Our luggage range has wheeled cases and small hand cases, but no classic suitcase that is carried. Shops that sell matching sets ask for a hard-shell one, in our red with a leather-like surface.

1. Quantity: 50,000 a year. Works cost: aim at 45 euros, with tools written off in two years.
2. Size: length, height and thickness together at most 1,580 mm (airline limit), over everything that stands out. Thickness at most 220 mm, for our cartons. Room inside: at least 45 litres.
3. Weight: at most 5.5 kg empty. It carries 20 kg of contents in one hand.
4. The hand opening is at least 95 by 30 mm. The handle must not stand up when let go.
5. Evenly packed, the case stands upright by itself on a floor that slopes 10 degrees.
6. Open on a table, either half can be packed first with 10 kg, without the case tipping over. Clothes stay put in both halves, also while the lid is swung.
7. The catches stand at most 3 mm proud of the case's edge, so that belts and other bags don't tear them open. One finger opens each with at most 20 N.
8. An overfull case must still shut when the lid stands 5 mm up at the catches.
9. It locks with a simple key. A locked catch withstands a finger pull of 40 N.
10. The joint between the halves keeps out dust and splashes, and can't be forced open with a ballpoint pen.
11. Use is from -20 to +50 °C, with wet floors and rain.

We run a general luggage works with sewing, presswork, plastics, metalwork, finishing and assembly. Regular suppliers cover castings, mouldings, profiles, wire goods, textiles, leather, wood, rubber, plating and standard hardware.

**Design reasoning**

**What the case has to carry**

At the weight limit the packed case pulls (20 + 5.5) × 9.81 = 250 N on the handle. Hard packing also presses the halves apart. I allow 250 N for that on the latch side and as much on the hinge side, so 125 N on each of two latches and two hinges. A lid with half the contents holds 10 kg, or 98 N.

**Closing the joint: a metal frame**

A zip is light and cheap, but a pen opens it. Lips formed on plastic shells would cost nothing extra, but aluminium is about thirty times as stiff as ABS, and this edge must stay straight between latches. So each shell gets a loop of extruded 6063.

The base loop ends in a tongue 1.7 mm thick, which enters a 2.7 mm groove in the lid loop by 4 mm. That leaves 0.5 mm of play a side. The tongue's tip meets the groove's floor and stops the lid. From outside, the seam narrows to 0.5 mm beside the tongue, so a pen finds no way in.

**Keeping the latches out of harm**

A latch about 12 mm high, screwed on top of the frame, would miss the 3 mm limit. I sink the joint instead: a channel 23 mm wide runs round the case, with its vinyl-faced floor 10.2 mm deep. A latch 12.3 mm high then stands 2.1 mm proud. The base loop carries the floor, and the lid loop forms the second wall.

**Size and shells**

The frame measures 640 by 480 mm and the case is 200 mm thick. The inside is about 455 by 615 mm, with a mean depth of about 184 mm over both halves: some 50 litres. The airline limit would allow more, but more shell and frame costs weight.

Injection-moulded shells would need a press of about 900 tonnes (0.29 m² at 30 MPa) and a costly mould. Vacuum forming needs one cheap tool, and both halves use the same shell. It takes sheet that is already grained. In return it wants draft, large radii and no bosses: the walls lean 7 degrees, the edge radius is 30 mm and the crown has a radius of 3,200 mm. The wall is 2.2 mm of ABS.

**Joining shell to frame**

The shell's rim stands 9 mm deep in a slot of the loop. The slot's lip has a barb that leaves only 2.0 mm, so the 2.2 mm wall could never slide past it. The lip is therefore extruded leaning 16 degrees open and is clinched upright. The barb bites about 0.3 mm into the shell, and no rivets show at this joint.

Bending the base loop round the 60 mm corners strains it by about 12%, too much for hardened alloy. The loops are bent soft, aged, pierced and anodised. Their ends butt under one hinge, whose rivets lie on both sides of the gap and close the rings.

**Opening flat**

Lid stays at about 100 degrees are usual and need less table. But the lid's contents would then lie some 80 mm behind the hinges, about 125 mm outside the edge that the base tips on. Ten kilograms there give 1,250 kg·mm, against about 500 from an empty base. The case would go over.

So the lid swings 184.6 degrees, until it lies on the table. The hinge pins sit beside the lid loop, 5.1 mm outside the frame. Long leaves reach them across the channel, resting on moulded blocks. The leaves are 1.5 mm steel, stamped and nickel-plated.

**A latch that stays shut**

The lever lies along the channel and turns on a pin across it. Its tail is the bolt, which passes through the floor into a keeper hung from the lid. The lid's pull runs along the pin, so it can't turn the lever.

A spring pushes a plunger against the lever's square heel with 111 N (17.1 N/mm × 6.5 mm), 4.6 mm from the pin. At the lever's end, 66 mm out, lifting takes 111 × 4.6 / 66 = 8 N, or about 11 N with friction. Past centre, the same spring holds the lever up. The keeper's window has a ramp that draws the lid down by 5 mm, and the bolt's wedge adds about 1 mm of reach.

Body and lever are die-cast zinc, since their lugs, hook and bolt would take many stampings. A warded lock in the lever's face swings a steel tab under a hook on the body. A pin-tumbler lock would be safer, but is too deep for the channel and too dear here.

**Handle and feet**

The handle is an 8 mm rod of C45 with vinyl moulded over it. With the pull spread over 95 mm of hand, the rod bears 125 × (74.3 − 24) = 6,300 N·mm, or 125 MPa against a yield of 340. Its ends turn in two zinc mounts. Each mount has a screw 9 mm and another 22 mm from the bearing, so the nearer takes 125 × 22 / 31 = 89 N.

Four moulded feet stand on the hinge side. Their tips are about 150 mm apart across the seam and keep the hinges 4 mm off the floor.

**Holding the clothes**

Each half has two elastic straps with bought side-release buckles. A cloth divider on a spring-wire frame closes the lid's half. It turns in three eyes at the rear, and four turn buttons hold it at the front, the outer two 45 mm from its corners.

**Bought parts and order of assembly**

Rivets (except the turn buttons' pivots), screws, washers, spring pins and buckles are standard.

1. Rivet the feet to the shells, glue in the linings, and clinch each shell in its bare loop, while the tool can reach all round.
2. Add vinyl strips and straps.
3. Rivet the assembled latches into the channel and screw on the handle.
4. Fit keepers, brackets and divider in the lid.
5. Lay the lid on with both levers up, and latch it. The shut case holds the loops in line.
6. Blind-rivet the hinges from outside, with their blocks.

**Check against the brief**

- Cost: not costed. Before release it must be worked out against 45 euros, tools included. One shell tool, formed sheet, extruded loops and the simple lock serve it.
- Size: met. With feet and folded handle, 640 + 514 + 200 = 1,354 mm of 1,580; thickness 200 mm of 220; about 50 litres, against 45.
- Weight: met, 4.78 kg of 5.5.
- Carrying 20 kg: the rod holds by the sum above. The frame, at an estimated 65 MPa against 170, and the clinched rim are to be tested.
- Hand opening: met, 106 by 34 mm, against 95 by 30. Handle folding: missed if it is let go within about 2 degrees of upright, where friction can hold it. Otherwise it folds under its own weight. A torsion spring in one mount, its moment still to be worked out, must fold it to the base's side from every position; on the lid's side it would keep the open lid from shutting.
- Standing: met. Evenly packed, with its weight 250 mm up and the feet bearing 72 mm from the middle of the channel, it tips at atan(72 / 250) = 16 degrees, against 10.
- Packing either half first: met. Ten kilograms in the middle of the base lie 110 mm from its crown's lowest line and roll it by only 110 / 3,200 rad = 2 degrees; in the lid they lie between both crowns' lines. The halves lie on their crowns and can rock by up to about 5 degrees while they are packed.
- Clothes held: to be tested. Straps and divider should do it. With the inner turn buttons alone, the divider's front corners would sag by 20 mm or more under a full 10 kg. With the outer pair, about 9 N at each corner bends the 3 mm wire (stiffness 819,000 N·mm²) by 9 × 45² × (45 + 120) / (3 × 819,000) = 1.2 mm. The wire along the short sides stays free and may sag by 20 mm or more, so the test must cover it too; if clothes slip out there, each short side needs a catch.
- Catches: height met, 2.1 mm proud of 3 allowed. They open with about 11 N, or an estimated 18 N while the lid pulls 125 N on the bolt: too near 20 N to count, so it must be measured, and the spring softened if need be.
- Overfull lid: met, the bolt enters with the lid up to 6 mm up, against 5.
- Locked catch: 40 N at the lever's end puts 68 N on the hook, about 30 MPa. To be tested.
- Dust, splashes and pen: the overlap should do it at the seam; to be tested. But two bolt slots of 24 by 5.2 mm go through the floor with only the latches over them, and need a collar or seal first. There is no gasket, so standing water gets in.
- Temperature and wet: to be tested. The latch springs and the turn buttons' spring washers are bare steel and must be plated.

Nothing brakes the lid. Let go below about 80 degrees it falls shut, with an estimated 4.7 J when empty and 25 J with 10 kg in it, and can crush fingers. Cases that open flat usually have no brake, and a stay between the halves would run through their rear walls when the lid lies on the table. A warning printed on the divider, where clothes don't cover it, tells the user to lead the lid by hand all the way and keep fingers out of the seam. The danger stays open: the buyer must say whether that is enough or the hinges need a brake, and hasn't answered yet.

Weak spots that still need work:

- Where the bolt joins the lever's notched face, I estimate 173 MPa against 220. That margin is thin, and zinc creeps under a lasting pull at 50 °C: the buttress there must be thicker.
- The spring may throw a lever to its stop only over the last 7 degrees, but the lid is free from 64 degrees on. The heel must be reshaped to throw it from there.
- The die for the latch body shuts off at only 1.5 degrees under the hook, and will wear there. It needs an exchangeable insert.

For the buyer: the model that follows doesn't yet have the handle's spring. It must be in it before release, as the brief wants a handle that doesn't stand up when let go.

design.py (build123d, millimetres) builds the pieces and their assembly, and ends with product, the parts list, where each made piece names the folder of its shop programs. Its other words: bodies: what moves as one, the first standing still; joins: how the copies of a body hold; joints: a tree, each at 0 in the pose drawn; after: joints that move first; holds_by: the pair that keeps a setting, or hand, or load; loose: taken away before the rest moves; flexible: thin and springy; stops: copies that meet at the end of a range; followers: pushed along until they touch; rocks: how it rocks; springs: their two ends; order: each copy with the way it comes from, and how far; show: about six seconds of the product at work; along: threaded on before the wire is fixed; in_place: wound, tied or threaded where it sits; carries: the load of its use; yearly: how many are made in a year; spec: the ratings, loads, sizes and flows of such a product. Part 1 of 2:

FILE: design.py
"""Hard-shell suitcase with a recessed aluminium frame. It lies flat: hinges and feet at -x, latches and handle at +x."""
from functools import cache
from math import acos, asin, atan2, cos, degrees, hypot, radians, sin, tan

from build123d import *


# Case. Heights count from the middle of the channel, depths inward from the inner bands.
WIDTH, HALF, CORNER = 480, 100, 60
LENGTH = 640
CROWN, CROWN_X, EDGE, LEAN = 3200, -110, 30, 7
SHELL_IN = 6.3  # the leather grain of shells and vinyl strips is left smooth
WALL, SKIRT_DRAFT, CLOTH = 2.2, 1, 0.8

# Frame
CHANNEL, FRAME, RECESS, FACING_TOP = 11.5, 42, 10.7, 10.5
HOLLOW = [(-3, 17.5), (-4.3, 27), (-4.6, 36.5)]  # the inlay's seat between two bands
VINYL, INLAY_T = 0.5, 0.8  # facing and inlay
FLOOR, WEB, RAIL = 1.8, 1.4, 13.3  # walls of base loop and lid loop, inner face of the lid loop
RIM, BARB_Z, TUCK = 33, 37, 39  # floor of the shell's slot, barb on its inner lip, edge of the lining
BITE, LIP_OPEN = 0.4, 16  # the lip is extruded leaning open, and clinched upright until its barb is in the shell
TONGUE_OUT, TONGUE_IN, TONGUE_TOP, GROOVE_PLAY = 9.2, 10.9, 15.5, 0.5
TONGUE_TAPER, FLARE = (0.45, 2), 0.7  # lead-ins of tongue, groove and slot
BUTT = 0.6  # gap at the ends of loops and strips, under one hinge

# Fastenings
RIVET, RIVET_HOLE, BLIND, BLIND_HOLE = 3, 3.1, 3.2, 3.3
WASHER_D, WASHER_T, SCREW, SCREW_L, SCREW_HOLE = 9, 0.8, 4, 10, 4.5
PIVOT_D, PIVOT_L, PIVOT_HEAD, PIVOT_PLAY = 4, 2.4, 8, 0.2  # the shoulder rivet of the turn buttons
RAIL_Z = 23  # row of rivets in the lid loop
SHEET, MOULDED, DRAFT, ROOT = 1.5, 2, 1.5, 0.5  # stampings; wall of mouldings; draft and inside corners

# Feet
FOOT_Y, FOOT_Z, FOOT_H, FOOT_TIP = 199, 73, 22, 12
FOOT_D, FOOT_SEAT, FOOT_SAG = 22, 16.8, 0.4  # the washer lies where the wall starts to curve

# Hinges
HINGE_Y, HINGE_Z, HINGE_W, KNUCKLE_W, HINGE_PLAY = 150, 10.5, 50, 22, 0.5
PIN, CURL_R, CURL, LEAF_CORNER = 3, 1.6, 260, 4
JOGGLE, LEAF_RIVET_Z, LEAF_END, LEAF_PITCH = (16.5, 23), 28.5, 35.5, 28
SEAT, SEAT_LEAN, LEAF_HOLE = 3.4, 3, 3.5  # a leaf's flange lies on the inlay; its holes leave room to line it up
PIN_HEAD, PIN_HEAD_H, BLOCK_Z, BLOCK_W, BLOCK_H = 5, 1.2, -2.5, 16, 12.2
KNUCKLE_CUT = CURL_R + SHEET + 0.5
HINGE_OUT = BLOCK_H + VINYL - RECESS + SHEET + CURL_R

# Latches: x along the channel from the lever's pin, z up from the facing
LATCH_Y, LEVER_L, LATCH_W, LATCH_H, LATCH_WALL = 201, 66, 20.6, 12.3, 1.8
PLATE_T, PLATE_X, LATCH_RIVETS, HOUSING_X = 1.7, (-44, 58), (-27, 52), (7.2, 46)
PIVOT_H, LEVER_HOLE, LEVER_PIN_L, LEVER_OPEN = 6, 3.2, 22, 90
RIB_H, TIE_Y, TIE_PLAY = 5.5, (4.4, 7.4), 0.5  # two ribs tie the lugs to the spring's housing, through notches in the lever's heel
BRACE_X, BRACE_Z, BUTTRESS_Z = (-6.5, -3), 8.5, 3  # behind the notches, a buttress and a cross rib carry the lid's pull from the bolt to the lever's sides
BOLT_T, BOLT_REACH, SLOT_X, SLOT_L, SLOT_W = 4.6, 11, -6, 24, 5.2
BORE, BORE_Z, PLUNGER_D, PLUNGER_L = 8.5, 6.9, 8.3, 10
SPRING_D, SPRING_WIRE, SPRING_COILS, SPRING_L, SPRING_FREE = 8, 1.5, 11, 27, 33.5
LOCK_X, BARREL_D, NECK_D, BOSS_Z, BARREL_Z = -46, 10.4, 7.9, 5, 6.1
TAB_Z, TAB_L, TAB_SWING = 2.9, 8.4, 45
STUB, STAKE, HOOK_X, HOOK_Y, HOOK_H, RIB = (5, 3.6), (6.2, 4.8, 0.8), (5.6, 10.4, 15), (-8.4, -4.6), 8.5, 2
KEY_T, KEY_W, KEY_NECK, KEY_FLOOR, KEY_PLAY, WARD_D = 1.5, 7, 3, 7.6, 0.4, 3.6
KEEPER_X, KEEPER_W, KEEPER_Z, KEEPER_PITCH = 2.5, 46, (-12.5, 30), 28
KEEPER_BEND, KEEPER_LEAN = 10, 6  # below this height it leans inward, to find its way into the base
WINDOW_W, WINDOW_Z, LAND, DRAW, RAMP = 36, (-2.1, 2.8), 4, 5, 13
HEEL = PIVOT_H - PLATE_T
TAB_TOP = TAB_Z + SHEET
SPRING_X = HEEL + PLUNGER_L
PARTING_Z = LATCH_H - LATCH_WALL

# Handle
CORE_D, SPAN, RISE, CORE_R, CORE_STUB = 8, 60, 36, 12, 14.5
GRIP_FROM, GRIP_T, GRIP_W, GRIP_END = 12.5, 14, 17, 2.5
HANDLE_H, TOWER_L, TOWER_H, BEARING_L, BEARING_D = 15, 17, 23, 4, 8.2
MOUNT_X, MOUNT_H, MOUNT_SCREWS, BOSS_D = (-15, 32), 10.3, (-7, 24), 8
MOUNT_Y = SPAN + CORE_R + 0.3
HANDLE_OUT = HANDLE_H + VINYL - RECESS
GRIP_HEEL = (GRIP_FROM + GRIP_END, GRIP_W / 2 - GRIP_END)
FOLD = degrees(atan2(*GRIP_HEEL) + asin((HANDLE_OUT - GRIP_END) / hypot(*GRIP_HEEL)))  # the grip's rounded ends meet a band

# Interior
STRAP_Y, STRAP_Z, STRAP_RIVET_Z, STRAP_END = 110, 44.5, 51.5, 58
STRAP_W, STRAP_T, STRAP_TAIL = 25, 1, 120
BUCKLE_L, BUCKLE_W, BUCKLE_H, BUCKLE_BAR, BUCKLE_SLOT, BUCKLE_JOINT = 49, 31, 8, 3.2, 3.5, 6.5  # side-release buckle for 25 mm webbing
WIRE_D, WIRE_IN, DIVIDER_Z, FERRULE_D, FERRULE_L = 3, 35, 33.5, 4, 24
FERRULE_PLAY = 0.2  # its tube is so much wider until it is crimped on the wire
SLEEVE_R, SLEEVE_LAP, NOTCH, DIVIDER_OPEN = 1.6, 12, 16, 120.6  # open, the divider leans on the lid loop's corners
BRACKET_Y, BRACKET_Z, BRACKET_W, BRACKET_FOOT, BRACKET_PITCH = 120, 20, 20, 6, 10
DIVIDER_X, DIVIDER_Y, WIRE_R = WIDTH / 2 - WIRE_IN, LENGTH / 2 - WIRE_IN, CORNER - WIRE_IN
EYE_Y = DIVIDER_Y - WIRE_R + 1 - BRACKET_W / 2  # the outer eyes stand at the frame's corners, and keep it from sliding
FERRULE_Y = EYE_Y / 2
CATCH_YS = {-1: (-EYE_Y, 0, EYE_Y), 1: (-BRACKET_Y, BRACKET_Y, -2 * BRACKET_Y, 2 * BRACKET_Y)}  # eyes on the hinge side, brackets on the latch side; the outer ones hold the wire's corners
BUTTON_X, BUTTON_L, BUTTON_W, BUTTON_HEEL, BUTTON_BEND, LIP_BEND = 10, 24, 12, 6, 50, 70
WIRE_AT = (WIRE_IN - RAIL, DIVIDER_Z - BRACKET_Z)  # from the rivets of a bracket or an eye
SHELF, LIP_X = WIRE_AT[1] + WIRE_D / 2, WIRE_AT[0] + WIRE_D / 2 + 1  # inner faces of a bracket
BUTTON_TIP = (BUTTON_W / 2 - LEAF_CORNER, BUTTON_L - LEAF_CORNER)
BUTTON_TURN = round(90 + degrees(asin((BUTTON_X - LEAF_CORNER) / hypot(*BUTTON_TIP)) - atan2(*BUTTON_TIP)), 1)  # its tip meets the lid loop

LOW, HIGH = (Align.CENTER, Align.CENTER, Align.MIN), (Align.CENTER, Align.CENTER, Align.MAX)
FLIP = Rot(180, 0, 0)


def wall_depth(z):
    return SHELL_IN + (z - FRAME) * tan(radians(LEAN))


def on_wall(y, z):
    """On the hinge side of a shell, z pointing out."""
    return Pos(wall_depth(z) - WIDTH / 2, y, z) * Rot(0, LEAN - 90, 90)


def on_side(side, depth, y, z=0):
    """On the frame's latch side (1) or hinge side (-1): x along the channel, z pointing out."""
    return Plane((side * (WIDTH / 2 - depth), y, z), x_dir=(0, side, 0), z_dir=(side, 0, 0)).location


def pair(pitch):
    return -pitch / 2, pitch / 2


def latch_holes(depth):
    return [on_side(1, depth, end * (LATCH_Y - x)) for end in (-1, 1) for x in LATCH_RIVETS]


def block_holes(depth):
    return [on_side(-1, depth, end * HINGE_Y + y, BLOCK_Z) for end in (-1, 1) for y in pair(LEAF_PITCH)]


def mount_holes(depth):
    return [on_side(1, depth, end * (MOUNT_Y + x)) for end in (-1, 1) for x in MOUNT_SCREWS]


def keeper_holes(depth):
    return [on_side(1, depth, end * (LATCH_Y - KEEPER_X) + y, RAIL_Z) * FLIP for end in (-1, 1) for y in pair(KEEPER_PITCH)]


def bracket_holes(side, depth):
    return [on_side(side, depth, at + y, BRACKET_Z) * FLIP for at in CATCH_YS[side] for y in pair(BRACKET_PITCH)]


FOOT_HOLES = [on_wall(end * FOOT_Y, FOOT_Z) for end in (-1, 1)]
STRAP_HOLES = [Rot(0, 0, turn) * on_wall(y * side, STRAP_RIVET_Z) for y in (-STRAP_Y, STRAP_Y) for turn, side in ((0, 1), (180, -1))]
LEAF_HOLES = [Pos(SEAT - WIDTH / 2, end * HINGE_Y + y, LEAF_RIVET_Z) * Rot(0, SEAT_LEAN - 90, 90) for end in (-1, 1) for y in pair(LEAF_PITCH)]
BASE_LEAF_HOLES = [FLIP * at for at in LEAF_HOLES]
BOLT_SLOTS = [on_side(1, RECESS, end * (LATCH_Y - SLOT_X)) for end in (-1, 1)]
RIVET_HOLES = [(latch_holes(RECESS), RIVET_HOLE), (block_holes(RECESS), BLIND_HOLE)]
FLOOR_HOLES = RIVET_HOLES + [(mount_holes(RECESS), SCREW_HOLE)]
FACING_HOLES = RIVET_HOLES + [(mount_holes(RECESS), BOSS_D + 1)]
RAIL_HOLES = keeper_holes(RAIL) + bracket_holes(1, RAIL) + bracket_holes(-1, RAIL)


def block(x, y, z, draft=DRAFT):
    """A drafted block on the rectangle x, y (each from, to), which narrows from z[0] to z[1]."""
    with BuildPart() as part:
        with BuildSketch(Plane.XY.offset(z[0])), Locations((sum(x) / 2, sum(y) / 2)):
            Rectangle(abs(x[1] - x[0]), abs(y[1] - y[0]))
        extrude(amount=z[1] - z[0], taper=draft)
    return part.part


def strip(line, thickness, width):
    """Bent sheet along a middle line in the XY plane."""
    with BuildPart() as part:
        with BuildSketch(Plane(line @ 0, x_dir=(0, 0, 1), z_dir=line % 0)):
            Rectangle(width, thickness)
        sweep(path=line)
    return part.part


# Shells and frame

@cache
def dome(inset, rim=RIM):
    """A shell's solid shape, with its walls and crown set in."""
    depth = SHELL_IN + inset
    with BuildPart() as part:
        with BuildSketch(Plane.XY.offset(FRAME)) as plan:
            RectangleRounded(WIDTH - 2 * depth, LENGTH - 2 * depth, CORNER - depth)
        extrude(amount=HALF - FRAME + 5, taper=LEAN)
        with Locations((CROWN_X, 0, HALF - CROWN)):
            Cylinder(CROWN - inset, 2 * LENGTH, rotation=(90, 0, 0), mode=Mode.INTERSECT)
        fillet(part.faces().sort_by(Axis.Z)[-1].edges(), EDGE - inset)
        extrude(plan.sketch, amount=rim - FRAME, taper=-SKIRT_DRAFT)
    return part.part


def make_shell():
    with BuildPart() as shell:
        add(dome(0))
        add(dome(WALL), mode=Mode.SUBTRACT)
        with Locations(*FOOT_HOLES, *STRAP_HOLES):
            Cylinder(RIVET_HOLE / 2, 4 * WALL, mode=Mode.SUBTRACT)
    return shell.part


def hoop(section):
    """A section (x outward, y up) led once round the case; its ends butt under a hinge, whose leaf is riveted to both."""
    with BuildSketch() as plan:
        RectangleRounded(WIDTH, LENGTH, CORNER)
    with BuildPart() as part:
        sweep(Plane.XZ * section.moved(Pos(WIDTH / 2, 0)), plan.wire())
        with Locations((-WIDTH / 2, HINGE_Y)):
            Box(4 * RAIL, BUTT, 4 * FRAME, mode=Mode.SUBTRACT)
    return part.part


SLOT_OUT, SLOT_IN, BARB = SHELL_IN - 0.2, SHELL_IN + WALL + CLOTH, SHELL_IN + WALL - BITE
GROOVE_OUT, GROOVE_IN = TONGUE_OUT - GROOVE_PLAY, TONGUE_IN + GROOVE_PLAY
LIP = [(SLOT_IN, RIM), (SLOT_IN, BARB_Z), (BARB, BARB_Z), (BARB, BARB_Z + BITE), (SLOT_IN, TUCK), (SLOT_IN, FRAME), (SLOT_IN + WEB, FRAME), (SLOT_IN + WEB, RIM)]


def band_section(wall, lip_lean):
    """What both loops share: two bands, the hollow between them, and the slot whose barbed lip holds shell and lining."""
    lip = [(-depth - (z - RIM) * tan(radians(lip_lean)), z) for depth, z in LIP]
    with BuildSketch() as section:
        with BuildLine():
            ThreePointArc(*HOLLOW)
            Polyline(HOLLOW[2], (-2.6, 37), (-2.6, 40), (-3.8, FRAME), (FLARE - SLOT_OUT, FRAME), (-SLOT_OUT, FRAME - 2 * FLARE), (-SLOT_OUT, RIM), *lip,
                     (-SLOT_IN - WEB, RIM - WEB), (-4.5 - wall, RIM - WEB), (-4.1 - wall, 24), (-2.3 - wall, CHANNEL + wall),
                     (-GROOVE_OUT, CHANNEL + wall), (-GROOVE_OUT, CHANNEL), (-0.8, CHANNEL), (0, 12.5), (0, 16.2), (-1.2, HOLLOW[0][1]), HOLLOW[0])
        make_face()
        fillet(section.vertices().filter_by(lambda v: v.X > HOLLOW[0][0] + 0.05), 0.6)
    return section.sketch


def lid_section(lip_lean=0):
    """A box behind the bands gives the flared groove, and a rail for keepers and divider."""
    with BuildSketch() as section:
        add(band_section(WEB, lip_lean))
        Polygon((WEB - GROOVE_OUT, CHANNEL + WEB), (WEB - GROOVE_OUT, TONGUE_TOP + WEB), (WEB - RAIL, TONGUE_TOP + WEB), (WEB - RAIL, RIM - WEB),
                (-SLOT_IN, RIM - WEB), (-SLOT_IN, RIM), (-RAIL, RIM), (-RAIL, CHANNEL + 1), (-GROOVE_IN - FLARE, CHANNEL + 1), (-GROOVE_IN, CHANNEL + 1 + 2 * FLARE),
                (-GROOVE_IN, TONGUE_TOP), (-GROOVE_OUT, TONGUE_TOP), (-GROOVE_OUT, CHANNEL + WEB), align=None)
        Polygon((-GROOVE_OUT, CHANNEL), (FLARE - GROOVE_OUT, CHANNEL), (-GROOVE_OUT, CHANNEL + 2 * FLARE), align=None, mode=Mode.SUBTRACT)
    return section.sketch


def base_section(lip_lean=0):
    """The channel floor rises from the bands and ends in the tapered tongue."""
    shoulder, (cut, length) = FACING_TOP + FLOOR, TONGUE_TAPER
    with BuildSketch() as section:
        add(band_section(FLOOR, lip_lean))
        mirror(about=Plane.XZ, mode=Mode.REPLACE)
        Polygon((-GROOVE_OUT, -CHANNEL), (-RECESS, -CHANNEL), (-RECESS, FACING_TOP), (-TONGUE_OUT, FACING_TOP), (-TONGUE_OUT, TONGUE_TOP - length),
                (-TONGUE_OUT - cut, TONGUE_TOP), (cut - TONGUE_IN, TONGUE_TOP), (-TONGUE_IN, TONGUE_TOP - length), (-TONGUE_IN, shoulder),
                (-RECESS - FLOOR, shoulder), (-RECESS - FLOOR, -CHANNEL - FLOOR), (-GROOVE_OUT, -CHANNEL - FLOOR), align=None)
    return section.sketch


def make_lid_loop(lip_lean=0):
    with BuildPart() as loop:
        add(hoop(lid_section(lip_lean)))
        with Locations(*RAIL_HOLES):
            Cylinder(BLIND_HOLE / 2, 4 * WEB, mode=Mode.SUBTRACT)
        with Locations(*LEAF_HOLES):
            Cylinder(BLIND_HOLE / 2, RAIL, align=HIGH, mode=Mode.SUBTRACT)  # through the rail too, which gives the unset rivet room
    return loop.part


def pierced(section, holes):
    """A hoop with the holes and slots that go through the channel floor."""
    with BuildPart() as part:
        add(hoop(section))
        for places, d in holes:
            with Locations(*places):
                Cylinder(d / 2, 4 * FLOOR, mode=Mode.SUBTRACT)
        with Locations(*BOLT_SLOTS):
            Box(SLOT_L, SLOT_W, 4 * FLOOR, mode=Mode.SUBTRACT)
    return part.part


def make_base_loop(lip_lean=0):
    return pierced(base_section(lip_lean), FLOOR_HOLES + [(BASE_LEAF_HOLES, BLIND_HOLE)])


def facing_section():
    with BuildSketch() as section, Locations((-RECESS, -CHANNEL)):
        Rectangle(VINYL, CHANNEL + FACING_TOP, align=Align.MIN)
    return section.sketch


def make_facing():
    return pierced(facing_section(), FACING_HOLES)


def make_inlay():
    face = [(x + INLAY_T, y) for x, y in HOLLOW]
    with BuildSketch() as section:
        with BuildLine():
            ThreePointArc(*HOLLOW)
            ThreePointArc(*face)
            Line(HOLLOW[0], face[0])
            Line(HOLLOW[2], face[2])
        make_face()
    with BuildPart() as inlay:
        add(hoop(section.sketch))
        with Locations(*LEAF_HOLES):
            Cylinder(BLIND_HOLE / 2, 4 * INLAY_T, mode=Mode.SUBTRACT)
    return inlay.part


def under_foot():
    return FOOT_HOLES[0].inverse() * dome(0)


def make_foot():
    """A cored cone that is shaped to the shell; the rivet's head lies in a well in its tip."""
    with BuildPart() as foot:
        with BuildSketch(Plane.XZ) as section:
            under, roof = -3, FOOT_SEAT - MOULDED
            Polygon((RIVET_HOLE / 2 + 0.25, under), (3.2, under), (3.5, roof), (5.4, roof), (FOOT_D / 2 - MOULDED, under), (FOOT_D / 2, under),
                    (FOOT_TIP / 2, FOOT_H), (3.1, FOOT_H), (2.9, FOOT_SEAT), (RIVET_HOLE / 2, FOOT_SEAT), align=None)
            fillet(section.vertices().filter_by(lambda v: 0 < v.Y < FOOT_H and v.X > RIVET), ROOT)
            fillet(section.vertices().group_by(Axis.Y)[-1].sort_by(Axis.X)[-1], 3)
        revolve(axis=Axis.Z)
        add(under_foot(), mode=Mode.SUBTRACT)
    return foot.part


# Hinges: the pin along z, x outward, y toward the leaf's loop

def leaf_point(z, shift):
    return SHEET / 2 - SEAT - (z - LEAF_RIVET_Z) * tan(radians(SEAT_LEAN)) - HINGE_OUT, z + shift


def leaf_line(shift):
    """From the flange in the loop's hollow, over the inner band, into the knuckle. shift: where the middle of the channel lies."""
    r = CURL_R + SHEET / 2
    with BuildLine() as line:
        FilletPolyline(leaf_point(LEAF_END, shift), leaf_point(JOGGLE[1], shift), (-r, JOGGLE[0] + shift), (-r, 0), radius=1.5 * SHEET)
        curl = CenterArc((0, 0), r, 180, CURL)
        PolarLine(curl @ 1, SHEET + 0.02, direction=curl % 1)
    return line.wire()


def leaf(shift, gaps):
    with BuildPart() as part:
        add(strip(leaf_line(shift), SHEET, HINGE_W))
        fillet(part.edges().filter_by(lambda e: e.length < 2 * SHEET).sort_by(Axis.Y)[-2:], LEAF_CORNER)
        for z, width in gaps:
            with Locations((0, 0, z)):
                Box(2 * KNUCKLE_CUT, 2 * KNUCKLE_CUT, width, mode=Mode.SUBTRACT)
        with Locations(*[Pos(*leaf_point(LEAF_RIVET_Z, shift), z) * Rot(0, 0, SEAT_LEAN) * Rot(0, 90, 0) for z in pair(LEAF_PITCH)]):
            Cylinder(LEAF_HOLE / 2, 2 * SHEET, mode=Mode.SUBTRACT)
    return part.part


SHORT_GAPS = [(z, HINGE_W - KNUCKLE_W) for z in pair(HINGE_W)]
LONG_GAPS = [(0, KNUCKLE_W + 2 * HINGE_PLAY)]


def make_short_leaf():
    return leaf(-HINGE_Z, SHORT_GAPS)


def make_long_leaf():
    with BuildPart() as part:
        add(leaf(HINGE_Z, LONG_GAPS))
        with Locations(*[Pos(0, HINGE_Z - BLOCK_Z, z) * Rot(0, 90, 0) for z in pair(LEAF_PITCH)]):
            Cylinder(LEAF_HOLE / 2, 2 * KNUCKLE_CUT, mode=Mode.SUBTRACT)
    return part.part


def make_hinge_pin():
    """Headed at one end; the other is staked to the same shape."""
    length = HINGE_W + PIVOT_PLAY
    with BuildPart() as pin:
        with Locations(*[(0, 0, z) for z in pair(length + PIN_HEAD_H)]):
            Cylinder(PIN_HEAD / 2, PIN_HEAD_H)
        Cylinder(PIN / 2, length)
        chamfer([pin.edges().filter_by(GeomType.CIRCLE).sort_by(Axis.Z)[k] for k in (0, -1)], 0.4)
    return pin.part


def make_joint_block():
    with BuildPart() as part:
        add(block(pair(HINGE_W), pair(BLOCK_W), (0, BLOCK_H)))
        add(block(pair(HINGE_W - 2 * MOULDED), pair(BLOCK_W - 2 * MOULDED), (0, BLOCK_H - MOULDED)), mode=Mode.SUBTRACT)
        with Locations(*[(x, 0) for x in pair(LEAF_PITCH)]):
            Cone(3.2, 3.45, BLOCK_H - MOULDED, align=LOW)
            Cone(LEAF_HOLE / 2 + 0.15, LEAF_HOLE / 2, BLOCK_H, align=LOW, mode=Mode.SUBTRACT)
        fillet(part.edges().filter_by(lambda e: 0 < e.center().Z < BLOCK_H - 1 and e.length > 5), ROOT)
    return part.part


# Latches

def hook_window():
    """Through the plate, so that the die can form the underside of the hook."""
    return block((LOCK_X + HOOK_X[0] - 1, LOCK_X + HOOK_X[1]), (HOOK_Y[0] - 0.3, HOOK_Y[1] + 0.3), (0, TAB_TOP + 0.5))

def latch_casting():
    """Plate, two ribbed lugs, the spring's housing and the lock's hook. The ties between lugs and housing carry the spring's push."""
    side = LATCH_W / 2
    with BuildPart() as body:
        add(block((-3.6, 3.6), (TIE_Y[0], -HOOK_Y[0]), (PLATE_T, PIVOT_H + 3.2)))
        fillet(body.edges().filter_by(Axis.Y).group_by(Axis.Z)[-1], 3.2)
        add(block((LOCK_X + HOOK_X[1] + RIB, 0), (-HOOK_Y[0] - RIB, -HOOK_Y[0]), (PLATE_T, RIB_H)))
        add(block((0, HOUSING_X[0] + 1), TIE_Y, (PLATE_T, RIB_H)))
        mirror(about=Plane.XZ)
        add(block(HOUSING_X, pair(LATCH_W), (0, LATCH_H)))
        fillet(body.faces().sort_by(Axis.Z)[-1].edges().sort_by(Axis.X)[1:], 1.5)
        with BuildSketch(), Locations((sum(PLATE_X) / 2, 0)):
            RectangleRounded(PLATE_X[1] - PLATE_X[0], LATCH_W, 1)
        extrude(amount=PLATE_T, taper=DRAFT)
        add([block((HOUSING_X[0] + 2, HOUSING_X[1] - 2), (k * 5.8, k * (side - LATCH_WALL)), (0, PARTING_Z)) for k in (-1, 1)], mode=Mode.SUBTRACT)
        fillet(body.edges(Select.LAST).filter_by(lambda e: e.center().Z > 1), ROOT)
        add(block((LOCK_X + HOOK_X[0], LOCK_X + HOOK_X[2]), HOOK_Y, (PLATE_T, HOOK_H)))
        add(hook_window(), mode=Mode.SUBTRACT)
        with Locations((SLOT_X, 0)):
            Box(SLOT_L, SLOT_W, PLATE_T, align=LOW, mode=Mode.SUBTRACT)
        with Locations(*[(x, 0) for x in LATCH_RIVETS]):
            Cylinder(RIVET_HOLE / 2, PLATE_T, align=LOW, mode=Mode.SUBTRACT)
    return body.part


PIVOT = Pos(0, 0, PIVOT_H) * Rot(90, 0, 0)
BORE_AXIS = Pos(0, 0, BORE_Z) * Rot(0, 90, 0)


def make_latch_body():
    with BuildPart() as body:
        add(latch_casting())
        with Locations(PIVOT):
            Cylinder(PIN / 2, LATCH_W, mode=Mode.SUBTRACT)
        with Locations(BORE_AXIS):
            Cylinder(BORE / 2, SPRING_X + SPRING_L, align=LOW, mode=Mode.SUBTRACT)
        with Locations(BORE_AXIS * Pos(0, 0, SPRING_X + SPRING_L)):
            Cone(BORE / 2, 0, 0.3 * BORE, align=LOW, mode=Mode.SUBTRACT)
    return body.part


def lever_casting():
    """A channel, open at the finger end. Its heel is the detent cam, and the blade under it the bolt.
    The keyhole in its face is the lock's ward: only the key's neck can turn in it."""
    side = LATCH_W / 2
    with BuildPart() as bolt:
        add(block((-4, HEEL), pair(BOLT_T), (PARTING_Z, 5 - BOLT_REACH)))
        extrude(bolt.faces().sort_by(Axis.Z)[0], amount=5, taper=12)  # the wedge that finds the keeper's window
        fillet(bolt.edges().filter_by(lambda e: e.bounding_box().size.Z > 1 and e.center().X > 0), 0.7)  # these edges ride up the keeper's ramp
    with BuildPart() as lever:
        add(block((1 - LEVER_L, HEEL), (side - LATCH_WALL, side), (PARTING_Z, PLATE_T)))
        fillet(lever.edges().filter_by(Axis.Y, tolerance=1).group_by(Axis.Z)[0].sort_by(Axis.X)[-1], HEEL + 0.2)
        mirror(about=Plane.XZ)
        add(block((-LEVER_L, HEEL), pair(LATCH_W), (PARTING_Z, LATCH_H), 0))
        fillet(lever.faces().sort_by(Axis.Z)[-1].edges().sort_by(Axis.X)[-1], 1.7)
        chamfer(lever.faces().sort_by(Axis.Z)[-1].edges().sort_by(Axis.X)[0], 0.5)
        add(bolt.part)
        with Locations((LOCK_X, 0, BOSS_Z)):
            Cone(6.85, 7, PARTING_Z - BOSS_Z, align=LOW)
        roots = lever.edges().filter_by_position(Axis.Z, PARTING_Z - 0.01, PARTING_Z + 0.01).filter_by(lambda e: e.length > 30 and abs(e.center().Y) < side - 1)
        fillet(roots, ROOT)
        add(block(BRACE_X, pair(LATCH_W - LATCH_WALL), (PARTING_Z, BRACE_Z)))
        add(block((BRACE_X[0], 0), pair(BOLT_T), (PARTING_Z, BUTTRESS_Z)))
        brace = lever.edges().filter_by_position(Axis.X, BRACE_X[0] - 0.1, BRACE_X[1] + 0.1).filter_by_position(Axis.Z, BRACE_Z - 0.01, PARTING_Z + 0.01)
        fillet(brace.filter_by_position(Axis.Y, 1 - side, side - 1), 0.4)
        with Locations((LOCK_X, 0, BOSS_Z)):
            Cone(BARREL_D / 2 + 0.2, BARREL_D / 2 + 0.1, PARTING_Z - BOSS_Z, align=LOW, mode=Mode.SUBTRACT)
        with BuildSketch(Plane.XY.offset(LATCH_H)), Locations((LOCK_X, 0)):
            Circle(WARD_D / 2)
            for angle in pair(2 * TAB_SWING):
                Rectangle(KEY_W + KEY_PLAY, KEY_T + KEY_PLAY, rotation=angle)
        with BuildSketch(Plane.XY.offset(LATCH_H)), Locations(*[(PIVOT_H - RIB_H, y) for y in pair(sum(TIE_Y))]):
            RectangleRounded(2 * HEEL, TIE_Y[1] - TIE_Y[0] + 2 * TIE_PLAY, ROOT, align=(Align.MIN, Align.CENTER))  # upright, the lever stands on the ties
        extrude(amount=-LATCH_WALL, mode=Mode.SUBTRACT)
    return lever.part


def drilled_lever():
    with BuildPart() as lever:
        add(lever_casting())
        with Locations(PIVOT):
            Cylinder(LEVER_HOLE / 2, 2 * LATCH_W, mode=Mode.SUBTRACT)
    return lever.part


def make_latch_lever():
    with BuildPart() as lever:
        add(drilled_lever())
        with Locations((LOCK_X, 0, BOSS_Z)):
            add(ring(BARREL_D + 1, NECK_D + 0.4, BARREL_Z - BOSS_Z))  # the boss's rim, rolled in under the barrel
    return lever.part


PLUNGER = [(0, 0), (PLUNGER_D / 2 - 0.3, 0), (PLUNGER_D / 2, 0.3), (PLUNGER_D / 2, PLUNGER_L), (2.4, PLUNGER_L), (2.2, PLUNGER_L + 0.3), (2.2, PLUNGER_L + 5), (0, PLUNGER_L + 5)]


def turned(profile):
    with BuildPart() as part:
        with BuildSketch(Plane.XZ):
            Polygon(*profile, align=None)
        revolve(axis=Axis.Z)
    return part.part


def ring(outer, inner, height):
    return turned([(inner / 2, 0), (outer / 2, 0), (outer / 2, height), (inner / 2, height)])


def make_plunger():
    return turned(PLUNGER)


def make_latch_spring():
    return ring(SPRING_D, SPRING_D - 2 * SPRING_WIRE, SPRING_L)


def barrel_casting(stub):
    """Body, neck, and a flat stub for the tab. The keyway is bored out in the middle, so that a blade thin enough to turn in the ward finds no hold."""
    r, neck, top = BARREL_D / 2, NECK_D / 2, PARTING_Z - 0.1
    with BuildPart() as barrel:
        add(turned([(0, TAB_TOP), (neck, TAB_TOP), (neck, BARREL_Z), (r - 0.08, BARREL_Z), (r, top), (0, top)]))
        with Locations((0, 0, TAB_TOP)):
            Box(*STUB, stub, align=HIGH)
        add(block(pair(KEY_W + KEY_PLAY), pair(KEY_T + KEY_PLAY), (top, KEY_FLOOR)), mode=Mode.SUBTRACT)
        with Locations((0, 0, KEY_FLOOR)):
            Cone(WARD_D / 2 + 0.4, WARD_D / 2 + 0.5, top - KEY_FLOOR, align=LOW, mode=Mode.SUBTRACT)
    return barrel.part


def make_lock_barrel():
    with BuildPart() as barrel:
        add(barrel_casting(SHEET))
        with Locations((0, 0, TAB_Z)):
            Box(*STAKE, align=HIGH)  # staked over the tab
    return barrel.part


def make_lock_tab():
    with BuildPart() as tab:
        with BuildSketch():
            hub, nose = 5.5, 2.7
            slope = degrees(acos((hub - nose) / TAB_L))
            with BuildLine():
                back = CenterArc((0, 0), hub, slope, 360 - 2 * slope)
                tip = CenterArc((TAB_L, 0), nose, -slope, 2 * slope)
                Line(back @ 0, tip @ 1)
                Line(back @ 1, tip @ 0)
            make_face()
            Rectangle(STUB[0] + 0.1, STUB[1] + 0.1, mode=Mode.SUBTRACT)
        extrude(amount=SHEET)
    return tab.part


def make_key():
    """Its bit turns under the lever's face, and its neck in the ward."""
    with BuildPart() as key:
        with BuildSketch() as outline:
            Rectangle(KEY_W, 14, align=(Align.CENTER, Align.MIN))
            with Locations((0, 18)):
                RectangleRounded(18, 14, 5)
            with Locations(*[(x, PARTING_Z + LATCH_WALL / 2 - KEY_FLOOR) for x in pair(KEY_W)]):
                Rectangle(KEY_W - KEY_NECK, LATCH_WALL + 2 * KEY_PLAY, mode=Mode.SUBTRACT)
            fillet(outline.vertices().filter_by_position(Axis.Y, 0, 12).filter_by(lambda v: abs(v.X) < KEY_W / 2 + 0.1), 0.4)
            with Locations((0, 20)):
                Circle(2, mode=Mode.SUBTRACT)
        extrude(amount=KEY_T)
    return key.part


def keeper_line():
    """Down the lid loop's rail, x inward, y up."""
    foot = SHEET / 2 + (KEEPER_BEND - KEEPER_Z[0]) * tan(radians(KEEPER_LEAN))
    with BuildLine() as line:
        FilletPolyline((SHEET / 2, KEEPER_Z[1]), (SHEET / 2, KEEPER_BEND), (foot, KEEPER_Z[0]), radius=3 * SHEET)
    return line.wire()


def keeper_window():
    """The bolt comes in at one end and rides up a ramp to the land, which draws the lid down. The second ramp serves the other latch."""
    land, top = WINDOW_Z
    half = [(LAND / 2, land), (LAND / 2 + RAMP, land - DRAW), (WINDOW_W / 2, land - DRAW), (WINDOW_W / 2, top)]
    with BuildSketch() as window:
        Polygon(*half, *[(-x, y) for x, y in half[::-1]], align=None)
        fillet(window.vertices(), 1)
    return window.sketch


def make_keeper():
    with BuildPart() as keeper:
        add(strip(keeper_line(), SHEET, KEEPER_W))
        ends = keeper.edges().filter_by(lambda e: abs(e.length - SHEET) < 0.01).sort_by(Axis.Y)
        fillet(ends[:2] + ends[-2:], LEAF_CORNER)
        with BuildSketch(Pos(SHEET / 2, KEEPER_BEND) * Rot(0, 0, KEEPER_LEAN) * Pos(0, -KEEPER_BEND) * Rot(0, 90, 0)):
            add(keeper_window())
        extrude(amount=SHEET, both=True, mode=Mode.SUBTRACT)
        with Locations(*[(0, RAIL_Z, z) for z in pair(KEEPER_PITCH)]):
            Cylinder(BLIND_HOLE / 2, 4 * SHEET, rotation=(0, 90, 0), mode=Mode.SUBTRACT)
    return keeper.part


# Handle: it turns about x and stands along y

def core_line():
    end = SPAN + CORE_R + CORE_STUB
    with BuildLine() as line:
        FilletPolyline((-end, 0), (-SPAN, 0), (-SPAN, RISE), (SPAN, RISE), (SPAN, 0), (end, 0), radius=CORE_R)
    return line.wire()


def rod(line, d):
    with BuildPart() as part:
        with BuildSketch(Plane(line @ 0, z_dir=line % 0)):
            Circle(d / 2)
        sweep(path=line)
    return part.part


def make_handle_core():
    return rod(core_line(), CORE_D)


def make_handle_grip():
    with BuildPart() as grip:
        with BuildLine():
            FilletPolyline((-SPAN, GRIP_FROM), (-SPAN, RISE), (SPAN, RISE), (SPAN, GRIP_FROM), radius=CORE_R)
        with BuildSketch(Plane.XZ.offset(-GRIP_FROM)), Locations((-SPAN, 0)):
            Ellipse(GRIP_T / 2, GRIP_W / 2)
        sweep()
        fillet(grip.edges().group_by(Axis.Y)[0], GRIP_END)
        add(make_handle_core(), mode=Mode.SUBTRACT)
    return grip.part


def mount_shape(inset, start):
    with BuildPart() as part:
        for x, height in (((MOUNT_X[0] + inset, MOUNT_X[1] - inset), MOUNT_H), ((start, TOWER_L - inset), TOWER_H)):
            add(block(x, pair(LATCH_W - 2 * inset), (0, height - inset)))
        across = part.edges().filter_by(Axis.Y).filter_by(lambda e: e.center().Z > 1).sort_by(Axis.X)
        fillet([across[0], *across[2:]], 2.5)
        sides = part.faces().sort_by(Axis.Y)
        fillet([e for e in sides[0].edges() + sides[-1].edges() if e.center().Z > 1], 2.3 - inset)
    return part.part


def mount_casting():
    """A hollow tower with a thick bearing wall, between two cored bosses that pass the facing and stand on the channel floor."""
    with BuildPart() as mount:
        add(mount_shape(0, 0))
        add(mount_shape(LATCH_WALL, BEARING_L), mode=Mode.SUBTRACT)
        with Locations(*[(x, 0, -VINYL) for x in MOUNT_SCREWS]):
            Cone(BOSS_D / 2, BOSS_D / 2 + 0.25, MOUNT_H - 1, align=LOW)
            Cone(1.9, 1.75, MOUNT_H - 1, align=LOW, mode=Mode.SUBTRACT)
    return mount.part


def make_handle_mount():
    with BuildPart() as mount:
        add(mount_casting())
        with Locations(Pos(0, 0, HANDLE_H) * Rot(0, 90, 0)):
            Cylinder(BEARING_D / 2, BEARING_L + 2, align=LOW, mode=Mode.SUBTRACT)
    return mount.part


# Interior

PIVOT_RIVET = [(RIVET / 2, 0), (PIVOT_D / 2, 0), (PIVOT_D / 2, PIVOT_L), (PIVOT_HEAD / 2, PIVOT_L), (PIVOT_HEAD / 2, PIVOT_L + 0.7),
               (PIVOT_HEAD / 2 - 1, PIVOT_L + PIN_HEAD_H), (0, PIVOT_L + PIN_HEAD_H)]


def make_pivot_rivet():
    """Its shoulder is staked to one sheet, so that the other can turn on it."""
    tail = -SHEET - PIN_HEAD_H
    return turned([(0, tail), (PIN_HEAD / 2 - 0.4, tail), (PIN_HEAD / 2, tail + 0.4), (PIN_HEAD / 2, -SHEET), (RIVET / 2, -SHEET), *PIVOT_RIVET])


def lined(thickness, rim=TUCK):
    """The room inside a shell that is lined so thick; the cloth rises over the feet's washers."""
    with BuildPart() as room:
        add(dome(WALL + thickness, rim))
        with Locations(*FOOT_HOLES):
            Cone(WASHER_D / 2 + 1 + thickness / 2, 12 + thickness / 2, 4.5 + thickness, align=HIGH, mode=Mode.SUBTRACT)
    return room.part


def make_lining():
    """Glued to the shell all over; its edge is caught behind the loop's lip. The straps' rivets pierce it."""
    with BuildPart() as lining:
        add(lined(0))
        add(lined(CLOTH), mode=Mode.SUBTRACT)
    return lining.part


BAR_X, BAR_R = (BUCKLE_L - BUCKLE_BAR) / 2, (BUCKLE_BAR + STRAP_T) / 2


def strap_line():
    """From its rivet in the shell's wall to the middle, round the buckle's bar and back: sewn down at the socket, pulled tight at the plug."""
    end, knee = [(wall_depth(z) + WALL + CLOTH + STRAP_T / 2 - WIDTH / 2, z) for z in (STRAP_END, STRAP_Z)]
    with BuildLine() as line:
        FilletPolyline(end, knee, (-BAR_X, STRAP_Z), radius=1.5 * STRAP_T)
        turn = CenterArc((-BAR_X, STRAP_Z + BAR_R), BAR_R, -90, 180)
        PolarLine(turn @ 1, STRAP_TAIL, 180)
    return line.wire()


def make_strap():
    with BuildPart() as strap:
        add(strip(strap_line(), STRAP_T, STRAP_W))
        with Locations(Pos(wall_depth(STRAP_RIVET_Z) - WIDTH / 2, STRAP_RIVET_Z) * Rot(0, 0, -LEAN) * Rot(0, 90, 0)):
            Cylinder(RIVET_HOLE / 2, 4 * WALL, mode=Mode.SUBTRACT)
    return strap.part


def divider_line():
    """A frame whose ends butt in a ferrule."""
    x, y = DIVIDER_X, DIVIDER_Y
    with BuildLine() as line:
        FilletPolyline((-x, FERRULE_Y - BUTT / 2), (-x, -y), (x, -y), (x, y), (-x, y), (-x, FERRULE_Y + BUTT / 2), radius=WIRE_R)
    return line.wire()


def make_divider_wire():
    return rod(divider_line(), WIRE_D)


def make_divider_ferrule():
    return ring(FERRULE_D, WIRE_D, FERRULE_L)


NOTCHES = [(-1, CATCH_YS[-1], BRACKET_W + 2), (-1, [FERRULE_Y], FERRULE_L + 2), (1, CATCH_YS[1], 2 * BUTTON_L)]  # for eyes, ferrule and turn buttons
PANEL_W, PANEL_L = 2 * (DIVIDER_X - WIRE_R), 2 * (DIVIDER_Y - WIRE_R)  # lengths of the sleeves


def panel_line(reach):
    """A sleeve at either side wraps the wire and comes back to the panel, where it is stitched."""
    r = SLEEVE_R + CLOTH / 2
    with BuildLine() as line:
        sleeve = CenterArc((reach, 0), r, -90, 180 + SLEEVE_LAP)
        PolarLine(sleeve @ 1, (2 * SLEEVE_R - 0.5) / sin(radians(SLEEVE_LAP)), direction=sleeve % 1)
        mirror(about=Plane.YZ)
        Line((-reach, -r), (reach, -r))
    return line.wire()


def make_divider_panel():
    with BuildPart() as panel:
        add(strip(panel_line(DIVIDER_X), CLOTH, PANEL_L))
        add(strip(panel_line(DIVIDER_Y), CLOTH, PANEL_W), rotation=(0, 90, 0))
        for side, ys, width in NOTCHES:
            with Locations(*[(side * DIVIDER_X, 0, -y) for y in ys]):
                Box(2 * NOTCH, NOTCH, width, mode=Mode.SUBTRACT)
    return panel.part


def eye_line():
    """From its rivets at the origin, up the lid loop and out to a curl round the rear wire."""
    r = CURL_R + SHEET / 2
    with BuildLine() as line:
        FilletPolyline((SHEET / 2, -BRACKET_FOOT), (SHEET / 2, WIRE_AT[1] + r), (WIRE_AT[0], WIRE_AT[1] + r), radius=r)
        curl = CenterArc(WIRE_AT, r, 90, -CURL)
        PolarLine(curl @ 1, SHEET + 0.02, direction=curl % 1)
    return line.wire()


def bracket_line():
    """A shelf that stops the front wire, and a lip that takes the pull of the cloth."""
    r, corner = 1.5 * SHEET, Vector(LIP_X, SHELF + SHEET / 2)
    lip = Vector(r * tan(radians(LIP_BEND / 2)) + SHEET + 0.02, 0).rotate(Axis.Z, -LIP_BEND)
    with BuildLine() as line:
        FilletPolyline((SHEET / 2, -BRACKET_FOOT), (SHEET / 2, corner.Y), corner, corner + lip, radius=r)
    return line.wire()


def make_divider_eye():
    with BuildPart() as eye:
        add(strip(eye_line(), SHEET, BRACKET_W))
        with Locations(*[(0, 0, z) for z in pair(BRACKET_PITCH)]):
            Cylinder(BLIND_HOLE / 2, 4 * SHEET, rotation=(0, 90, 0), mode=Mode.SUBTRACT)
    return eye.part


def make_divider_bracket():
    with BuildPart() as bracket:
        add(strip(bracket_line(), SHEET, BRACKET_W))
        with Locations(*[(0, 0, z) for z in pair(BRACKET_PITCH)]):
            Cylinder(BLIND_HOLE / 2, 4 * SHEET, rotation=(0, 90, 0), mode=Mode.SUBTRACT)
        with Locations((BUTTON_X, SHELF)):
            Cylinder(RIVET_HOLE / 2, 4 * SHEET, rotation=(90, 0, 0), mode=Mode.SUBTRACT)
    return bracket.part


def button_line():
    """From its pivot at the origin, it steps down to pass under the front wire; a wave washer presses it up."""
    heel, toe = -SHEET / 2, -SHEET / 2 - WIRE_D
    with BuildLine() as line:
        FilletPolyline((-BUTTON_W / 2, heel), (BUTTON_HEEL, heel), (BUTTON_HEEL + WIRE_D / tan(radians(BUTTON_BEND)), toe), (BUTTON_L, toe), radius=1.5 * SHEET)
    return line.wire()


def make_turn_button():
    with BuildPart() as button:
        add(strip(button_line(), SHEET, BUTTON_W))
        ends = button.edges().filter_by(Axis.Y).group_by(Axis.X)
        fillet(ends[0] + ends[-1], LEAF_CORNER)
        Cylinder((PIVOT_D + PIVOT_PLAY) / 2, 4 * SHEET, rotation=(90, 0, 0), mode=Mode.SUBTRACT)
    return button.part


# Bought parts

def make_rivet(grip):
    """Semi-tubular rivet as set: an oval head, and a rolled end."""
    r, end = RIVET / 2, -grip - 0.8
    return turned([(0, 0.9), (r, 0.7), (2.75, 0.25), (2.75, 0), (r, 0), (r, -grip), (2.25, -grip), (2.25, end + 0.3), (1.9, end), (1.05, end), (1.05, 0.6 - grip), (0, 0.6 - grip)])


def make_blind_rivet(grip):
    """Blind rivet as set, with its mandrel in it."""
    r = BLIND / 2
    return turned([(0, 1.3), (r, 1.1), (3.3, 0.45), (3.3, 0), (r, 0), (r, -grip), (2.3, -grip - 0.3), (2.3, -grip - 1.6), (1.7, -grip - BLIND), (0, -grip - BLIND - 0.6)])


def make_screw():
    r = SCREW / 2
    return turned([(0, 3.1), (2.45, 3.1), (SCREW, 1.4), (SCREW, 0), (r, 0), (r, 1.4 - SCREW_L), (1.6, -SCREW_L), (0, -SCREW_L)])


def buckle_half(x, slots):
    """A block from x[0] to x[1], which ends in a frame with a round bar for the strap."""
    side = 1 if x[0] > 0 else -1
    with BuildPart() as half:
        with Locations((sum(x) / 2, 0)):
            Box(x[1] - x[0], BUCKLE_W, BUCKLE_H)
        with Locations((side * (BUCKLE_L / 2 - 7.5), 0)):
            Box(15, BUCKLE_W, BUCKLE_BAR)
        with Locations(*[(side * (BAR_X - (k + 0.5) * (BUCKLE_BAR + BUCKLE_SLOT)), 0) for k in range(slots)]):
            Box(BUCKLE_SLOT, STRAP_W + 1, BUCKLE_H, mode=Mode.SUBTRACT)
        fillet(half.edges().filter_by(Axis.Y).filter_by(lambda e: side * e.center().X > BAR_X - BUCKLE_BAR), BUCKLE_BAR / 2 - 0.05)
    return half.part


def make_buckle_socket():
    with BuildPart() as socket:
        add(buckle_half((-17, BUCKLE_JOINT), 1))
        with Locations((BUCKLE_JOINT, 0)):
            Box(22, 26, 5.2, align=(Align.MAX, Align.CENTER, Align.CENTER), mode=Mode.SUBTRACT)
        with Locations((BUCKLE_JOINT - 13, 0)):
            Box(14, BUCKLE_W, 5.2, mode=Mode.SUBTRACT)  # windows, where fingers press the prongs in
    return socket.part


def make_buckle_plug():
    with BuildPart() as plug:
        with BuildSketch(), Locations((BUCKLE_JOINT, 0)):
            Polygon((1, 10), (1, 12.8), (-6.2, 12.8), (-6.2, BUCKLE_W / 2), (-13, 14.5), (-21, 7.5), (-21, 5.3), (-13, 10), align=None)
        extrude(amount=2.4, both=True)
        mirror(about=Plane.XZ)
        add(buckle_half((BUCKLE_JOINT, 10.5), 2))
    return plug.part


def make_wave_washer(outer, inner, thickness, height):
    """Three waves, at its working height."""
    wave = (height - thickness) / 2
    rims = [Edge.make_spline([Vector(d / 2, 0, wave + wave * cos(radians(3 * a))).rotate(Axis.Z, a) for a in range(0, 360, 10)], periodic=True) for d in (inner, outer)]
    with BuildPart() as washer:
        extrude(Face.make_surface_from_curves(*rims), amount=thickness, dir=(0, 0, 1))
    return washer.part

def make_spring_pin():
    with BuildPart() as pin:
        Cylinder(PIN / 2, LEVER_PIN_L)
        chamfer(pin.edges().filter_by(GeomType.CIRCLE), 0.3)
        Cylinder(PIN / 2 - 0.6, LEVER_PIN_L, mode=Mode.SUBTRACT)
        Box(0.36, PIN, LEVER_PIN_L, align=(Align.CENTER, Align.MIN, Align.CENTER), mode=Mode.SUBTRACT)
    return pin.part


# Places

MID, ENDS = Pos(0, 0, HALF), (-1, 1)
HALVES = [MID * FLIP, MID]  # base, lid
HINGE = (-WIDTH / 2 - HINGE_OUT, HINGE_Z)
HINGES = [MID * Pos(HINGE[0], end * HINGE_Y, HINGE_Z) * Rot(90, 180, 0) for end in ENDS]
LATCHES = [half * on_side(1, RECESS - VINYL, -LATCH_Y) for half in HALVES[::-1]]
LOCKS = [latch * Pos(LOCK_X, 0, 0) * Rot(0, 0, TAB_SWING) for latch in LATCHES]
HANDLE = MID * Pos(WIDTH / 2 + HANDLE_OUT, 0, 0) * Rot(0, FOLD, 0) * Rot(0, 0, -90)
FEET, ANCHORS = ([half * at for half in HALVES for at in holes] for holes in (FOOT_HOLES, STRAP_HOLES))
STRAPS = [half * Pos(0, y, 0) for half in HALVES for y in (-STRAP_Y, STRAP_Y)]
FOOT_GRIP, STRAP_GRIP = FOOT_SEAT + WALL + FOOT_SAG + WASHER_T, WALL + CLOTH + STRAP_T + WASHER_T
BLOCK_GRIP, LEAF_GRIP = SHEET + BLOCK_H + VINYL + FLOOR, SHEET + 0.9  # a leaf and the inlay, without the loop's wall


def on_rail(side, y, z):
    """On the lid loop's inner face: x inward, y up."""
    return MID * Plane((side * (WIDTH / 2 - RAIL), y, z), x_dir=(-side, 0, 0), z_dir=(0, side, 0)).location


EYES, BRACKETS = ([on_rail(side, y, BRACKET_Z) for y in CATCH_YS[side]] for side in ENDS)
BUTTONS = [at * Pos(BUTTON_X, SHELF) for at in BRACKETS]


def lid_opening():
    """The lid swings over until its crown lies on the floor; just beyond, its feet would meet the base's shell."""
    x, z = CROWN_X - HINGE[0], CROWN - HALF + HINGE_Z
    return round(180 + degrees(acos((CROWN - HALF - HINGE_Z) / hypot(x, z)) - atan2(x, z)), 1)


def copies(piece, places):
    return [place * piece for place in places]


if __name__ == "__main__":
    assembly = Compound(children=[
        *copies(make_shell(), HALVES),  # Shell
        MID * make_base_loop(),  # Base loop-1
        MID * make_lid_loop(),  # Lid loop-1
        *copies(make_inlay(), HALVES),  # Inlay
        MID * make_facing(),  # Facing-1
        *copies(make_foot(), FEET),  # Foot
        *copies(make_long_leaf(), [at * FLIP for at in HINGES]),  # Long leaf
        *copies(make_short_leaf(), HINGES),  # Short leaf
        *copies(make_hinge_pin(), HINGES),  # Hinge pin
        *copies(make_joint_block(), [MID * on_side(-1, RECESS - VINYL, end * HINGE_Y, BLOCK_Z) for end in ENDS]),  # Joint block
        *copies(make_latch_body(), LATCHES),  # Latch body
        *copies(make_latch_lever(), LATCHES),  # Latch lever
        *copies(make_spring_pin(), [at * PIVOT for at in LATCHES]),  # Lever pin
        *copies(make_plunger(), [at * BORE_AXIS * Pos(0, 0, HEEL) for at in LATCHES]),  # Plunger
        *copies(make_latch_spring(), [at * BORE_AXIS * Pos(0, 0, SPRING_X) for at in LATCHES]),  # Latch spring
        *copies(make_lock_barrel(), LOCKS),  # Lock barrel
        *copies(make_wave_washer(14, 8.2, 0.15, BOSS_Z - TAB_TOP), [at * Pos(0, 0, TAB_TOP) for at in LOCKS]),  # Wave washer
        *copies(make_lock_tab(), [at * Pos(0, 0, TAB_Z) for at in LOCKS]),  # Lock tab
        *copies(make_key(), [LOCKS[1] * Pos(0, KEY_T / 2, KEY_FLOOR) * Rot(90, 0, 0)]),  # Key
        *copies(make_keeper(), [on_rail(1, end * (LATCH_Y - KEEPER_X), 0) for end in ENDS]),  # Keeper
        HANDLE * make_handle_core(),  # Handle core-1
        HANDLE * make_handle_grip(),  # Handle grip-1
        *copies(make_handle_mount(), [half * on_side(1, RECESS - VINYL, MOUNT_Y) for half in HALVES]),  # Handle mount
        *copies(make_lining(), HALVES),  # Lining
        *copies(make_strap(), [at * Rot(0, 0, turn) * Rot(90, 0, 0) for at in STRAPS for turn in (0, 180)]),  # Strap
        *copies(make_buckle_socket(), [at * Pos(0, 0, STRAP_Z + BAR_R) for at in STRAPS]),  # Buckle socket
        *copies(make_buckle_plug(), [at * Pos(0, 0, STRAP_Z + BAR_R) for at in STRAPS]),  # Buckle plug
        Pos(0, 0, HALF + DIVIDER_Z) * make_divider_wire(),  # Divider wire-1
        Pos(-DIVIDER_X, FERRULE_Y + FERRULE_L / 2, HALF + DIVIDER_Z) * Rot(90, 0, 0) * make_divider_ferrule(),  # Divider ferrule-1
        Pos(0, 0, HALF + DIVIDER_Z) * Rot(90, 0, 0) * make_divider_panel(),  # Divider panel-1
        *copies(make_divider_eye(), EYES),  # Divider eye
        *copies(make_divider_bracket(), BRACKETS),  # Divider bracket
        *copies(make_turn_button(), BUTTONS),  # Turn button
        *copies(make_wave_washer(9, 4.3, 0.5, PIVOT_L - SHEET), [at * Rot(90, 0, 0) * Pos(0, 0, SHEET) for at in BUTTONS]),  # Button washer
        *copies(make_pivot_rivet(), [at * Rot(90, 0, 0) for at in BUTTONS]),  # Pivot rivet
        *copies(make_rivet(FOOT_GRIP), [at * Pos(0, 0, FOOT_SEAT) for at in FEET]),  # Foot rivet
        *copies(make_rivet(STRAP_GRIP), ANCHORS),  # Strap rivet
        *copies(make_rivet(PLATE_T + VINYL + FLOOR), [MID * at * FLIP for at in latch_holes(RECESS + FLOOR)]),  # Latch rivet
        *copies(make_blind_rivet(BLOCK_GRIP), [MID * at for at in block_holes(RECESS + FLOOR - BLOCK_GRIP)]),  # Block rivet
        *copies(make_blind_rivet(LEAF_GRIP + FLOOR), [MID * at * Pos(0, 0, SHEET) for at in BASE_LEAF_HOLES]),  # Leaf rivet
        *copies(make_blind_rivet(LEAF_GRIP + WEB), [MID * at * Pos(0, 0, SHEET) for at in LEAF_HOLES]),  # Lid rivet
        *copies(make_blind_rivet(SHEET + WEB), [MID * at for at in keeper_holes(RAIL + SHEET)]),  # Keeper rivet
        *copies(make_blind_rivet(SHEET + WEB), [MID * at for at in bracket_holes(1, RAIL + SHEET)]),  # Bracket rivet
        *copies(make_blind_rivet(SHEET + WEB), [MID * at for at in bracket_holes(-1, RAIL + SHEET)]),  # Eye rivet
        *copies(make_screw(), [MID * at * FLIP for at in mount_holes(RECESS + FLOOR)]),  # Mount screw
        *copies(washer := ring(WASHER_D, 3.2, WASHER_T), [at * Pos(0, 0, FOOT_SEAT - FOOT_GRIP) for at in FEET]),  # Foot washer
        *copies(washer, [at * Pos(0, 0, -STRAP_GRIP) for at in ANCHORS]),  # Strap washer
    ])


def made(folder, material, finish, **more):
    return {"folder": folder, "material": material, "finish": finish, **more}


def blind(name):
    return {"bought": "blind rivet " + name, "material": "aluminium AlMg3.5", "finish": "aluminium", "grams": 0.5, "set": True}


def semi_tubular(length, grams):
    return {"bought": f"semi-tubular rivet 3 x {length}, oval head, steel, grips {length - 1.8:g}", "material": ZINC, "finish": ZINC, "grams": grams, "set": True}


def named(piece, *numbers):
    return [f"{piece}-{k}" for k in numbers]


def put(names, way, travel, **more):
    return {"put": names, "from": way, "travel": travel, **more}


def point(place):
    return list(place.position)


def half_steps(k, up, loop):
    """Shell k gets its feet and lining, and is clinched in its bare loop. Then its inlay and straps go on."""
    def wall(side):
        return [side * cos(radians(LEAN)), 0, up * sin(radians(LEAN))]

    def back(way):
        return [-v for v in way]

    feet, opening = (2 * k - 1, 2 * k), [0, 0, -up]
    steps = [{"put": [f"Shell-{k}"]}, put(named("Foot", *feet), wall(-1), 20), put(named("Foot washer", *feet), back(wall(-1)), 20),
             put(named("Foot rivet", *feet), wall(-1), 30), put([f"Lining-{k}"], opening, 100), put([loop], opening, 30), {"put": [f"Inlay-{k}"], "in_place": "wound"}]
    for n in feet:
        steps += [{"group": f"strap {n}", "steps": [{"put": [f"Buckle socket-{n}", f"Buckle plug-{n}"]}, {"put": named("Strap", 2 * n - 1, 2 * n), "in_place": "threaded"}]},
                  put([f"@strap {n}"], opening, 100)]
    for side, ends in ((-1, (4 * k - 3, 4 * k - 1)), (1, (4 * k - 2, 4 * k))):
        steps += [put(named("Strap washer", *ends), back(wall(side)), 10), put(named("Strap rivet", *ends), wall(side), 20)]
    return steps
